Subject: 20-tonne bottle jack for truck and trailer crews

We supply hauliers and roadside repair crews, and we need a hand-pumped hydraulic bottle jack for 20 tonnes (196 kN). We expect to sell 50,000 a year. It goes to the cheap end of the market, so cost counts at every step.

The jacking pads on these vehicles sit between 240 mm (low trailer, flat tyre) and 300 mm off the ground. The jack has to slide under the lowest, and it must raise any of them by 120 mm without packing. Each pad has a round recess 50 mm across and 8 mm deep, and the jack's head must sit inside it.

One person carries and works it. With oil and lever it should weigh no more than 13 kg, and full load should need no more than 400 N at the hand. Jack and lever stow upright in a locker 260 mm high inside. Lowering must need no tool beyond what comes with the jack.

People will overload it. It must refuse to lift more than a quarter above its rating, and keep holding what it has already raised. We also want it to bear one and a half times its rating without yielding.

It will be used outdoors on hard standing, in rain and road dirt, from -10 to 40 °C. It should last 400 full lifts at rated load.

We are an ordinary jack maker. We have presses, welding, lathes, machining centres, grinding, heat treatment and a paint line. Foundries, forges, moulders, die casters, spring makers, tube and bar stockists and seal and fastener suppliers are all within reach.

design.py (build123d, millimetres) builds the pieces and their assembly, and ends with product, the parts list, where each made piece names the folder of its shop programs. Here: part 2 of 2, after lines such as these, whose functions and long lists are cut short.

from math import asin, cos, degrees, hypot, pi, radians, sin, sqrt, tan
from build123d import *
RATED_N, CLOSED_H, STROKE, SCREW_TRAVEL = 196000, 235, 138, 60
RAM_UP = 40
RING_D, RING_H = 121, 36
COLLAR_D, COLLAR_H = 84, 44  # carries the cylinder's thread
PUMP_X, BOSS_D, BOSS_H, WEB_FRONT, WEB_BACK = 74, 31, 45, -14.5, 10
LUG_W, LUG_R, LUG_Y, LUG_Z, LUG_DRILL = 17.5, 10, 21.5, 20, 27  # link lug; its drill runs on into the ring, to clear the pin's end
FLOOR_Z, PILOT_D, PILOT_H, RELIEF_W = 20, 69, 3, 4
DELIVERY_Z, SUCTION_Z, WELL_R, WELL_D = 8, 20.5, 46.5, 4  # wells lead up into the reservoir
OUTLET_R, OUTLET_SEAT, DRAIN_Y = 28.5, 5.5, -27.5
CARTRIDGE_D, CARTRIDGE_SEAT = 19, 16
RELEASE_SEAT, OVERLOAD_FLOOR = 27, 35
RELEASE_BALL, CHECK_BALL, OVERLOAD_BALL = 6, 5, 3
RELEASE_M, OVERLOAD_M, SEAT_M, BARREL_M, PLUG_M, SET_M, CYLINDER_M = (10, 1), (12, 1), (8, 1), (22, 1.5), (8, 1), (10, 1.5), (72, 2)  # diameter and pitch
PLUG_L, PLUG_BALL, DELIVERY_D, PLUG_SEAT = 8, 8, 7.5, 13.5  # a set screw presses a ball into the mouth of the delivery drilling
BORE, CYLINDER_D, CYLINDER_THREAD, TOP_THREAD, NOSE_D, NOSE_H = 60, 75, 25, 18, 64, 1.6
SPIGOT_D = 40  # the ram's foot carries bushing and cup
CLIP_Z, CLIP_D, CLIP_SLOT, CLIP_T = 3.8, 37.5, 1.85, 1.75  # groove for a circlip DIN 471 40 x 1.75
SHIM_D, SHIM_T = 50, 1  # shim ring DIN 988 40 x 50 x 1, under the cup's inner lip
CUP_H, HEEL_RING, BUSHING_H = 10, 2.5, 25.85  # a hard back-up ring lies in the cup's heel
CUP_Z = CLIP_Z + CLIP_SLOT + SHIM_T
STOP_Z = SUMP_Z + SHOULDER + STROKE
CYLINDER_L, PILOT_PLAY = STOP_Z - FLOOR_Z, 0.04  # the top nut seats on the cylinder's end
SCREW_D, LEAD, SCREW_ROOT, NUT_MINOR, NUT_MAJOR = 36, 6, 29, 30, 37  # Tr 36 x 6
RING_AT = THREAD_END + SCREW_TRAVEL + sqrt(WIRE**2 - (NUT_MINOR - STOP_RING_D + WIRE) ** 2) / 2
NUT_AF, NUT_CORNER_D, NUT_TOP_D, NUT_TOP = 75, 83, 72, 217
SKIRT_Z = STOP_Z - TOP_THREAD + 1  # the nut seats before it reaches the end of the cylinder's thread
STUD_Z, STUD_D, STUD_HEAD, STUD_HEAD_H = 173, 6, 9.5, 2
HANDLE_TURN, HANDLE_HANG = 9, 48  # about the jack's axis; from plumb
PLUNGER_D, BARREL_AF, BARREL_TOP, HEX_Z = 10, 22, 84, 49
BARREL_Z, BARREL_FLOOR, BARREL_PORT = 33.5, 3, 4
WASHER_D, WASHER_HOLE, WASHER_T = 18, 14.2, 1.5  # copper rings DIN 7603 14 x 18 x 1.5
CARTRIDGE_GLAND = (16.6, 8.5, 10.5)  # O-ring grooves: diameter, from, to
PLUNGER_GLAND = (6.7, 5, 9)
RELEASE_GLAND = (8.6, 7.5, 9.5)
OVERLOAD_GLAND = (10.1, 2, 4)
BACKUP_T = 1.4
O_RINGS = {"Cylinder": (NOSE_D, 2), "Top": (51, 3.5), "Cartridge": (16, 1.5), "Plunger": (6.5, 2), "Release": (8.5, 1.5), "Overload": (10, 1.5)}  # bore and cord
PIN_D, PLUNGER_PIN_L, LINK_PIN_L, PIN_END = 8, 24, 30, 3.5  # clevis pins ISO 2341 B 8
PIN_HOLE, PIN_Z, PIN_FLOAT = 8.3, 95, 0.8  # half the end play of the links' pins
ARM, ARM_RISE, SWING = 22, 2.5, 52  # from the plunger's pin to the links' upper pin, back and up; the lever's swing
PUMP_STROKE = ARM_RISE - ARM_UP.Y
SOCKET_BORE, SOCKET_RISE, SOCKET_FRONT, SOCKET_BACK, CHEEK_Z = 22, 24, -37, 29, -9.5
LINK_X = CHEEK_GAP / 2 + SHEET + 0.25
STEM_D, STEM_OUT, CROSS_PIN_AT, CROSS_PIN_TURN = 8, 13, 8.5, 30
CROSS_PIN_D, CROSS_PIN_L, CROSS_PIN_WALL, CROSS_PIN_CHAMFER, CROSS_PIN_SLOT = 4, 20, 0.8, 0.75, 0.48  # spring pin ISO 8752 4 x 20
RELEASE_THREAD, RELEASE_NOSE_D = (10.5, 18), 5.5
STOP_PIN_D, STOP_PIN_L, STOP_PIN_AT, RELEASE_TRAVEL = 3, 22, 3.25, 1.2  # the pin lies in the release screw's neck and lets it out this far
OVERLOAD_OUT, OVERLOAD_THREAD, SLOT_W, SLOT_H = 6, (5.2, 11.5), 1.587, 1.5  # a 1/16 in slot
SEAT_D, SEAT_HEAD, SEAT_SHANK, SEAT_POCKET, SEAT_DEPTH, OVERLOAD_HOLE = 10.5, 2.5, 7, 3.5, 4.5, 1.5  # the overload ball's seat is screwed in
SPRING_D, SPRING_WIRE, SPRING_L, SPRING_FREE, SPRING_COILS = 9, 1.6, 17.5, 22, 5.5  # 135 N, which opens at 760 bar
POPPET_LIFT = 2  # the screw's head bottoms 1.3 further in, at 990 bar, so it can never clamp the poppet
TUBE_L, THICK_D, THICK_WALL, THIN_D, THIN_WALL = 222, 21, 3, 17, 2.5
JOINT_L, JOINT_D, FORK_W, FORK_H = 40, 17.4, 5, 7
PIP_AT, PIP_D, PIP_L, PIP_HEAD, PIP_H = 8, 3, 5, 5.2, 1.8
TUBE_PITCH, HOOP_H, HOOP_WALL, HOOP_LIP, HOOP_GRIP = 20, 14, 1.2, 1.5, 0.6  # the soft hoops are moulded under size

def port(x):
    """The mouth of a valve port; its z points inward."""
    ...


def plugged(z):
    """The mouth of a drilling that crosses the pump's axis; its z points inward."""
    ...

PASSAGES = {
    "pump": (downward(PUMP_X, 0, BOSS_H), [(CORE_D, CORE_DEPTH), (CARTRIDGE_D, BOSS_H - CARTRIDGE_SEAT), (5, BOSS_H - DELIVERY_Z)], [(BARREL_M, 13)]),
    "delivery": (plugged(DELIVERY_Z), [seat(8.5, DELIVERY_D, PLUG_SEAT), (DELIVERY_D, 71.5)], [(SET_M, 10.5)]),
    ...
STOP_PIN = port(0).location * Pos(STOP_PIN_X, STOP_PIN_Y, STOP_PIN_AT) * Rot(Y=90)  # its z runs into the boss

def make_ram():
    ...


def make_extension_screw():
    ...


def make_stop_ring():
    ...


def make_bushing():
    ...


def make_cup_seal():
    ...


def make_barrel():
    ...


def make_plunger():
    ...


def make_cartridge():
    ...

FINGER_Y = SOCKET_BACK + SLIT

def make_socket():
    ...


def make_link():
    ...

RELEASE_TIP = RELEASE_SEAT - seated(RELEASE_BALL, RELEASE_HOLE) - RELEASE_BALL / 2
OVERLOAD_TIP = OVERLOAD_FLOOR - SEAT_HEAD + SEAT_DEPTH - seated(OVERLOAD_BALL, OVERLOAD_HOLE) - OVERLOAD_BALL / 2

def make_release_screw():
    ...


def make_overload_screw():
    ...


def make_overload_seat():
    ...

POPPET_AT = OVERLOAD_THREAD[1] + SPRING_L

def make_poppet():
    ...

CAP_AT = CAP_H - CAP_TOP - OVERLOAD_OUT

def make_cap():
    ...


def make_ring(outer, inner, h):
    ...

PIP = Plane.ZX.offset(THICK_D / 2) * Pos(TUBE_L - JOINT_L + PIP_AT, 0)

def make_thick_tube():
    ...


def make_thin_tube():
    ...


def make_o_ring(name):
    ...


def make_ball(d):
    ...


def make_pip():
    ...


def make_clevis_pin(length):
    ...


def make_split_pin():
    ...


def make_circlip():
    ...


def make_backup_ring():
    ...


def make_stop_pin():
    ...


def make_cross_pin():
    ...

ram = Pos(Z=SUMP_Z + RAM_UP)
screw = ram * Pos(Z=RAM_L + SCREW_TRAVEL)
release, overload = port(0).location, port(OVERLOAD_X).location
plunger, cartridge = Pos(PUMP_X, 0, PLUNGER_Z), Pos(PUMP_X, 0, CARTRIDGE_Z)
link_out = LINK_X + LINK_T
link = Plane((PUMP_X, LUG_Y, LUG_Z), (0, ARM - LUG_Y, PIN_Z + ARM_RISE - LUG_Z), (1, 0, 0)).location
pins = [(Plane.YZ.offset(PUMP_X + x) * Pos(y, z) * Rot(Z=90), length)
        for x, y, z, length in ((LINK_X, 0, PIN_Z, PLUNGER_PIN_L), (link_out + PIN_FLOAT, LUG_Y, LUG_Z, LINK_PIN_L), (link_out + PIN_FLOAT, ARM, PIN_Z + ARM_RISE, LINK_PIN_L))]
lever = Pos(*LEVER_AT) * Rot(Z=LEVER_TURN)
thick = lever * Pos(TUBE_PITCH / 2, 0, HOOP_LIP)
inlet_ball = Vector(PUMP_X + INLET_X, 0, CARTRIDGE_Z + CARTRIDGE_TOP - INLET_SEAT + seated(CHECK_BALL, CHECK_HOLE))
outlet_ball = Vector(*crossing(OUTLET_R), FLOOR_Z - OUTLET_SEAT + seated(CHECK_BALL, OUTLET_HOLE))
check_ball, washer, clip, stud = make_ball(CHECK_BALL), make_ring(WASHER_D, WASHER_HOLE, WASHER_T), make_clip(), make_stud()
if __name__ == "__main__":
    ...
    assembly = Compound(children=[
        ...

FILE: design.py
        ram * make_ram(),  # Ram-1
        ram * Pos(Z=CUP_Z + CUP_H) * make_bushing(),  # Guide bushing-1
        ram * Pos(Z=CUP_Z + CUP_H - HEEL_RING) * make_ring(BORE - 0.04, BORE - 2 * HEEL_RING, HEEL_RING),  # Cup back-up ring-1
        ram * Pos(Z=CUP_Z) * make_cup_seal(),  # Cup seal-1
        ram * Pos(Z=CUP_Z - SHIM_T) * make_ring(SHIM_D, SPIGOT_D, SHIM_T),  # Cup washer-1
        ram * Pos(Z=CUP_Z - SHIM_T - CLIP_T) * make_circlip(),  # Circlip-1
        screw * make_extension_screw(),  # Extension screw-1
        screw * Pos(Z=-RING_AT) * make_stop_ring(),  # Stop ring-1
        *[Pos(PUMP_X, 0, z) * washer for z in (CARTRIDGE_SEAT, BARREL_Z - WASHER_T)],  # Copper ring
        cartridge * make_cartridge(),  # Valve cartridge-1
        cartridge * Pos(Z=sum(CARTRIDGE_GLAND[1:]) / 2) * make_o_ring("Cartridge"),  # Cartridge O-ring-1
        *[Pos(at) * check_ball for at in (inlet_ball, outlet_ball)],  # Check ball
        Pos(PUMP_X, 0, BARREL_Z) * make_barrel(),  # Pump barrel-1
        plunger * make_plunger(),  # Plunger-1
        plunger * Pos(Z=PLUNGER_GLAND[2] - BACKUP_T - 1.1) * make_o_ring("Plunger"),  # Plunger O-ring-1
        plunger * Pos(Z=PLUNGER_GLAND[2] - BACKUP_T) * make_backup_ring(),  # Back-up ring-1
        Pos(PUMP_X, 0, PIN_Z) * make_socket(),  # Socket-1
        *[link * Pos(Z=x) * make_link() for x in (LINK_X, -link_out)],  # Link
        pins[0][0] * make_clevis_pin(PLUNGER_PIN_L),  # Plunger pin-1
        *[place * make_clevis_pin(length) for place, length in pins[1:]],  # Link pin
        *[place * Pos(0, -PIN_D / 2, PIN_END - length) * Rot(X=90) * make_split_pin() for place, length in pins],  # Split pin
        release * Pos(Z=RELEASE_TIP + RELEASE_BALL / 2) * make_ball(RELEASE_BALL),  # Release ball-1
        release * Rot(Z=CROSS_PIN_TURN) * make_release_screw(),  # Release screw-1
        release * Rot(Z=CROSS_PIN_TURN) * Pos(CROSS_PIN_L / 2, 0, -CROSS_PIN_AT) * Rot(Y=90) * make_cross_pin(),  # Cross pin-1
        release * Pos(Z=sum(RELEASE_GLAND[1:]) / 2) * make_o_ring("Release"),  # Release O-ring-1
        STOP_PIN * make_stop_pin(),  # Stop pin-1
        overload * Pos(Z=OVERLOAD_FLOOR) * make_overload_seat(),  # Overload seat-1
        overload * Pos(Z=OVERLOAD_TIP + OVERLOAD_BALL / 2) * make_ball(OVERLOAD_BALL),  # Overload ball-1
        overload * Pos(Z=POPPET_AT) * make_poppet(),  # Poppet-1
        overload * Pos(Z=OVERLOAD_THREAD[1]) * make_ring(SPRING_D, SPRING_D - 2 * SPRING_WIRE, SPRING_L),  # Overload spring-1
        overload * make_overload_screw(),  # Overload screw-1
        overload * Pos(Z=sum(OVERLOAD_GLAND[1:]) / 2) * make_o_ring("Overload"),  # Overload O-ring-1
        overload * Pos(Z=CAP_AT) * make_cap(),  # Cap-1
        thick * make_thick_tube(),  # Thick lever tube-1
        lever * Pos(-TUBE_PITCH / 2, 0, HOOP_LIP) * make_thin_tube(),  # Thin lever tube-1
        thick * PIP * make_pip(),  # Lever pip-1
        *[lever * end * clip for end in (Location(), Pos(Z=TUBE_L + 2 * HOOP_LIP) * Rot(X=180))],  # Lever clip
    ])

    def made(folder, material, finish, **more):
        return {"folder": folder, "material": material, "finish": finish, **more}

    def bought(name, material, finish, grams, **more):
        return {"bought": name, "material": material, "finish": finish, "grams": grams, **more}

    def thread(male, size, start, end):
        return {"male": male, "d": size[0], "pitch": size[1], "from": list(start), "to": list(end)}

    def along_z(male, size, start, end):
        return thread(male, size, (0, 0, start), (0, 0, end))

    def put(*copies, way=(0, 0, 1), travel=60, **more):
        return {"put": list(copies), "from": list(way), "travel": travel, **more}

    def valve(name, at, axis, lift, **more):
        return {"name": name, "type": "slide", "on": "frame", "moves": name, "at": at, "axis": axis, "range": [0, lift], "holds_by": "load", **more}

    def flow(start, end, name, lift, **more):
        return {"of": "hydraulic oil", "bar": pressure, "in": start, "out": end, "open": {**more, name: lift}, "shut": {name: 0}}

    yellow, down, left, right = "#f7dc0a paint", (0, 0, -1), (-1, 0, 0), (1, 0, 0)
    outward, unplug = -port(0).z_dir, -plugged(0).z_dir
    stud_axis = Vector(1, 0, 0).rotate(Axis.Z, HANDLE_TURN)
    inlet_lift = BARREL_Z - inlet_ball.Z - CHECK_BALL / 2
    outlet_lift = FLOOR_Z - outlet_ball.Z - sqrt((CHECK_BALL / 2) ** 2 - (BORE / 2 - OUTLET_R) ** 2)
    turns = 360 * SCREW_TRAVEL / LEAD
    pressure = round(10 * RATED_N / (pi * BORE**2 / 4))  # bar
    grip_y = FINGER_Y - (2 * TUBE_L - JOINT_L) + 40  # the middle of the hand
    hand = RATED_N * (PLUNGER_D / BORE) ** 2 * ARM / (ARM - grip_y)
    on_mouth = round(hand * (SOCKET_BACK - grip_y) / (SOCKET_BACK - SOCKET_FRONT))
    in_tank, in_pump, under_ram = [WELL_R, 0, RING_H + 5], [PUMP_X, 0, BARREL_Z + 1.5], [0, 0, FLOOR_Z + 5]
    base_threads = [thread(False, size, mouth.origin, mouth.offset(depth).origin) for mouth, _, taps in PASSAGES.values() for size, depth in taps]

    product = {
        "name": "Hydraulic bottle jack, 20 t",
        "yearly": 50000,
        "pieces": {
            "Base": made("base", "ductile iron", yellow, threads=[along_z(False, CYLINDER_M, FLOOR_Z + PILOT_H + RELIEF_W, COLLAR_H), *base_threads]),
            "Cylinder": made("cylinder", "alloy steel 42CrMo4", "steel", threads=[along_z(True, CYLINDER_M, PILOT_H + 1, CYLINDER_THREAD), along_z(True, CYLINDER_M, CYLINDER_L - TOP_THREAD, CYLINDER_L)]),
            "Reservoir": made("reservoir", "steel DC01", yellow),
            "Top nut": made("top_nut", "ductile iron", yellow, threads=[along_z(False, CYLINDER_M, SKIRT_Z, STOP_Z - RELIEF_W)]),
            "Foot packing": made("foot_packing", "rubber NBR", "black rubber"),
            "Top packing": made("top_packing", "rubber NBR", "black rubber"),
            "Filler plug": made("filler_plug", "rubber NBR", "black rubber"),
            "Carry handle": made("carry_handle", "mild steel S235", yellow),
            "Handle stud": made("handle_stud", "cold-heading steel C10C", yellow),
            "Ram": made("ram", "alloy steel 42CrMo4", "steel"),
            "Guide bushing": made("guide_bushing", "cast iron", "cast iron"),
            "Cup seal": made("cup_seal", "TPU", "#2f62b5 plastic"),
            "Extension screw": made("extension_screw", "alloy steel 42CrMo4", "blackened steel"),
            "Stop ring": made("stop_ring", "spring steel", "spring steel", flexible=True),
            "Valve cartridge": made("valve_cartridge", "steel C45", "steel"),
            "Pump barrel": made("pump_barrel", "steel C45", yellow, threads=[along_z(True, BARREL_M, 0, 14)]),
            "Plunger": made("plunger", "steel C45", "steel"),
            "Socket": made("socket", "structural steel S355", yellow),
            "Link": made("link", "structural steel S355", yellow),

            "Release screw": made("release_screw", "steel C45", yellow, threads=[along_z(True, RELEASE_M, RELEASE_THREAD[0] + 2, RELEASE_THREAD[1])]),
            "Overload screw": made("overload_screw", "free-cutting steel 11SMnPb30", "zinc steel", threads=[along_z(True, OVERLOAD_M, OVERLOAD_THREAD[0] + 1.5, OVERLOAD_THREAD[1])]),
            "Overload seat": made("overload_seat", "steel C45", "steel", threads=[along_z(True, SEAT_M, 1.5, SEAT_SHANK)]),  # with thread sealant
            "Poppet": made("poppet", "bolt steel 23MnB4", "steel"),  # it only presses on the ball, which seals
            "Overload spring": made("overload_spring", "spring steel", "spring steel"),
            "Cap": made("cap", "TPE", "#ff4a1c plastic"),
            "Thick lever tube": made("thick_lever_tube", "structural steel S355", yellow),
            "Thin lever tube": made("thin_lever_tube", "structural steel S355", yellow),
            "Lever clip": made("lever_clip", "TPE", "black plastic"),
            "Suction plug": bought("taper screw plug DIN906 M8x1, steel, hexagon socket 4", "mild steel S235", "blackened steel", 2.5, threads=[along_z(True, PLUG_M, 0, -PLUG_L)]),  # with sealant
            "Set screw": {"bought": f"ISO4026 M{SET_M[0]}x{PLUG_L}"},  # with thread locker
            "Plug ball": {"bought": f"BALL {PLUG_BALL}"},
            "Circlip": bought("shaft circlip DIN 471 40 x 1.75, groove 37.5 x 1.85", "spring steel", "blackened spring steel", 6, flexible=True),
            "Copper ring": bought("flat sealing ring DIN 7603 14 x 18 x 1.5, copper, for M14", "copper, annealed", "copper", 1.3),
            "Back-up ring": bought(f"split back-up ring {PLUNGER_GLAND[0]} x {PLUNGER_D} x {BACKUP_T}, PTFE", "PTFE", "white plastic", 0.1, flexible=True),
            "Cup back-up ring": bought(f"solid back-up ring {BORE - 2 * HEEL_RING:g} x {BORE} x {HEEL_RING}, acetal, 800 bar", "acetal (POM)", "white plastic", 1.6),
            "Cup washer": bought(f"shim ring {SPIGOT_D} x {SHIM_D} x {SHIM_T}, steel, DIN 988", "steel strip, cold rolled", "steel", 5.5),
            "Lever pip": bought(f"grooved pin {PIP_D} x {PIP_L}, round head, steel, ISO 8746", "mild steel", yellow, 0.45),
            "Plunger pin": bought(f"hardened clevis pin ISO2341 B 8 x {PLUNGER_PIN_L}, 2 mm cross hole, 38 HRC", "alloy steel 42CrMo4", yellow, 13),
            "Link pin": bought(f"hardened clevis pin ISO2341 B 8 x {LINK_PIN_L}, 2 mm cross hole, 38 HRC", "alloy steel 42CrMo4", yellow, 15),
            "Split pin": bought("opened split pin ISO1234 2 x 16, in 8 mm pin, zinc-plated steel", "mild steel", yellow, 0.4, flexible=True),
            "Cross pin": bought(f"slotted spring pin ISO 8752 {CROSS_PIN_D} x {CROSS_PIN_L}, heavy duty, 11.24 kN", "spring steel", yellow, 1.2),
            "Stop pin": bought(f"hardened dowel pin ISO 8734 {STOP_PIN_D} x {STOP_PIN_L}", "hardened steel", yellow, 1.2),
            "Check ball": {"bought": f"BALL {CHECK_BALL}"},
            "Release ball": {"bought": f"BALL {RELEASE_BALL}"},
            "Overload ball": {"bought": f"BALL {OVERLOAD_BALL}"},
            **{f"{name} O-ring": {"bought": "ORING {}x{}".format(*size), "material": "rubber NBR, 90 Shore A"} for name, size in O_RINGS.items()},
        },
        "bodies": {  # the clevis pins turn freely in their holes, and the overload ball lies loose under its poppet; each goes with one body
            "frame": ["Base-1"],
            "ram": ["Ram-1", "Guide bushing-1", "Cup back-up ring-1", "Cup seal-1", "Cup washer-1", "Circlip-1"],
            "extension": ["Extension screw-1", "Stop ring-1"],  # the ring is sprung over the foot and lies captive in its groove
            "plunger": ["Plunger-1", "Plunger O-ring-1", "Back-up ring-1", "Plunger pin-1", "Split pin-1"],
            "socket": ["Socket-1", "Link pin-2", "Split pin-3"],
            "links": ["Link-1", "Link-2"],
            "release": ["Release screw-1", "Cross pin-1", "Release O-ring-1"],
            "release ball": ["Release ball-1"],
            "inlet ball": ["Check ball-1"],
            "outlet ball": ["Check ball-2"],
            "overload": ["Overload ball-1", "Poppet-1"],
            "handle": ["Carry handle-1"],
        },
        "joins": [
            *[[f"Handle stud-{k}", "Reservoir-1", "weld"] for k in (1, 2)],  # resistance-welded studs
            ["Filler plug-1", "Reservoir-1", "snap"],
            ["Cross pin-1", "Release screw-1", "press"],
            ["Stop pin-1", "Base-1", "press"],
            ["Overload screw-1", "Base-1", "glue"],  # thread locker keeps the setting
            ["Cap-1", "Overload screw-1", "snap"],
            ["Lever pip-1", "Thick lever tube-1", "press"],
            *[[f"Lever clip-{k}", f"{tube} lever tube-1", "press"] for k in (1, 2) for tube in ("Thick", "Thin")],  # for storage only: they are pulled off, and the tubes plug together into the socket
        ],
        "joints": [
            # Oil moves the ram, 1 mm for 36 of the plunger, and holds it under load; the cup's friction holds only the unloaded ram
            {"name": "lift", "type": "slide", "on": "frame", "moves": "ram", "at": [0, 0, NUT_TOP], "axis": [0, 0, 1], "range": [-RAM_UP, STROKE - RAM_UP], "holds_by": ["Cup seal-1", "Cylinder-1"]},
            {"name": "extend", "type": "screw", "on": "ram", "moves": "extension", "at": screw.position, "axis": [0, 0, 1], "pitch": LEAD, "range": [-turns, 0]},
            {"name": "plunge", "type": "slide", "on": "frame", "moves": "plunger", "at": [PUMP_X, 0, BARREL_TOP], "axis": [0, 0, 1]},
            {"name": "pump", "type": "hinge", "on": "plunger", "moves": "socket", "at": [PUMP_X, 0, PIN_Z], "axis": left, "range": [0, SWING], "holds_by": "hand"},
            {"name": "rock", "type": "hinge", "on": "frame", "moves": "links", "at": [PUMP_X, LUG_Y, LUG_Z], "axis": right},
            {"name": "release", "type": "screw", "on": "frame", "moves": "release", "at": release.position, "axis": outward, "pitch": RELEASE_M[1], "range": [0, 360 * RELEASE_TRAVEL / RELEASE_M[1]]},  # one turn opens it; the stop pin keeps it in
            valve("release ball", release.position, outward, RELEASE_M[1], after={"release": 360}),
            valve("inlet ball", inlet_ball, [0, 0, 1], inlet_lift),
            valve("outlet ball", outlet_ball, [0, 0, 1], outlet_lift),
            valve("overload", overload.position, outward, POPPET_LIFT),
            {"name": "carry", "type": "hinge", "on": "frame", "moves": "handle", "at": [0, 0, STUD_Z], "axis": stud_axis, "slack": True},
        ],
        "loops": [{"between": ["socket", "links"], "at": [PUMP_X, ARM, PIN_Z + ARM_RISE], "axis": right}],
        "stops": [
            {"joint": "lift", "at": -RAM_UP, "between": ["Ram-1", "Base-1"]},
            {"joint": "lift", "at": STROKE - RAM_UP, "between": ["Guide bushing-1", "Top nut-1"]},  # the bypass ends a pumped stroke about 1 mm sooner
            {"joint": "extend", "at": -turns, "between": ["Extension screw-1", "Ram-1"]},
            {"joint": "extend", "at": 0, "between": ["Stop ring-1", "Ram-1"]},
            {"joint": "pump", "at": 0, "between": ["Plunger-1", "Pump barrel-1"]},
            {"joint": "pump", "at": SWING, "between": ["Socket-1", "Link-1"]},
            {"joint": "release", "at": 0, "between": ["Release screw-1", "Release ball-1"]},
            {"joint": "release", "at": 360 * RELEASE_TRAVEL / RELEASE_M[1], "between": ["Release screw-1", "Stop pin-1"]},
        ],
        "springs": [{"copy": "Overload spring-1", "from": ["frame", (overload * Pos(Z=OVERLOAD_THREAD[1])).position], "to": ["overload", (overload * Pos(Z=POPPET_AT)).position]}],
        "order": [
            put("Base-1"),
            put("Plug ball-1", way=unplug), put("Set screw-1", "Suction plug-1", way=unplug),
            put("Copper ring-1"),
            {"group": "cartridge", "steps": [put("Valve cartridge-1"), put("Cartridge O-ring-1"), put("Check ball-1")]},
            put("@cartridge"), put("Copper ring-2"), put("Pump barrel-1"),
            put("Overload seat-1", way=outward), put("Release ball-1", "Overload ball-1", way=outward, travel=80),
            {"group": "release", "steps": [put("Release screw-1"), put("Cross pin-1", way=(release * Rot(Z=CROSS_PIN_TURN)).x_axis.direction), put("Release O-ring-1", way=outward)]},
            put("@release", way=outward), put("Stop pin-1", way=left), put("Poppet-1", way=outward, travel=80), put("Overload spring-1", way=outward),
            {"group": "adjuster", "steps": [put("Overload screw-1"), put("Overload O-ring-1", way=outward)]},
            put("@adjuster", way=outward),
            put("Check ball-2"), put("Cylinder O-ring-1"), put("Cylinder-1"),  # to 700 N m, so that the top nut, at 300, undoes first
            {"group": "extension", "steps": [put("Extension screw-1"), put("Stop ring-1", way=down)]},
            {"group": "ram", "steps": [put("Ram-1"), *(put(f"{name}-1", way=down) for name in ("Guide bushing", "Cup back-up ring", "Cup seal", "Cup washer", "Circlip"))]},
            put("@ram", travel=160), put("Foot packing-1", travel=240),
            {"group": "tank", "steps": [put("Reservoir-1"), put("Carry handle-1", way=Vector(0, 1, 0).rotate(Axis.Z, HANDLE_TURN), travel=90), put("Handle stud-1", way=stud_axis), put("Handle stud-2", way=-stud_axis)]},
            put("@tank", travel=240), put("Top packing-1", travel=80),
            {"group": "nut", "steps": [put("Top nut-1"), put("Top O-ring-1")]},
            put("@nut", travel=100),
            put("@extension", lead=LEAD, at=screw.position),  # pressed until the ring has closed in the lead-in, then wound in
            {"group": "plunger", "steps": [put("Plunger-1"), put("Back-up ring-1", way=down), put("Plunger O-ring-1", way=down)]},
            put("@plunger"),
            {"group": "socket", "steps": [put("Socket-1"), put("Link-1", way=right), put("Link-2", way=left), put("Link pin-2", way=right), put("Split pin-3", way=(0, 1, 0))]},
            put("@socket", travel=20),
            put("Plunger pin-1", "Link pin-1", way=right),
            put("Split pin-1", "Split pin-2", way=(0, 1, 0)),
            # The jack is filled and bled, and the overload screw is set to 110% of the rated load
            put("Filler plug-1", way=Vector(0, 1, 0).rotate(Axis.Z, HANDLE_TURN), travel=15), put("Cap-1", way=outward),
            {"group": "thick tube", "steps": [put("Thick lever tube-1"), put("Lever pip-1", way=thick.y_axis.direction)]},
            {"group": "lever", "steps": [put("Lever clip-1"), put("@thick tube"), put("Thin lever tube-1"), put("Lever clip-2")]},
            put("@lever"),
        ],
        "show": [
            *[step for k in (1, 2, 3) for step in ({"move": {"pump": SWING}, "seconds": 0.5}, {"move": {"pump": 0, "lift": k * (STROKE - RAM_UP) / 3}, "seconds": 0.6})],
            {"move": {"release": 360}, "seconds": 0.6},
            {"move": {"lift": -RAM_UP}, "seconds": 1.4},
            {"move": {"release": 0, "extend": -turns}, "seconds": 1.5},
        ],
        "carries": [{"on": ["Extension screw-1"], "newtons": RATED_N}],
        "beside": ["Thick lever tube-1", "Thin lever tube-1", "Lever pip-1", "Lever clip-1", "Lever clip-2"],
        "spec": {
            "grams": 11400,  # with the lever, without oil
            "loads": [
                *({"in": copy, "bar": pressure} for copy in ("Cylinder-1", "Pump barrel-1")),
                # The lever bears down in the socket's mouth, and up at its end
                {"on": "Socket-1", "newtons": on_mouth, "way": list(down), "at": [PUMP_X, SOCKET_FRONT + 3, PIN_Z + SOCKET_RISE - SOCKET_BORE / 2]},
                {"on": "Socket-1", "newtons": round(on_mouth - hand), "way": [0, 0, 1], "at": [PUMP_X, SOCKET_BACK - 3, PIN_Z + SOCKET_RISE + SOCKET_BORE / 2]},
            ],
            "work": [{"drive": "pump", "by": "arm", "out": "plunge", "travel": round(PUMP_STROKE)}],
            "flows": [
                flow(in_tank, in_pump, "inlet ball", inlet_lift),
                flow(in_pump, under_ram, "outlet ball", outlet_lift),
                flow(under_ram, in_tank, "release ball", RELEASE_M[1], release=360),
                flow(in_pump, in_tank, "overload", POPPET_LIFT),
            ],
        },
    }
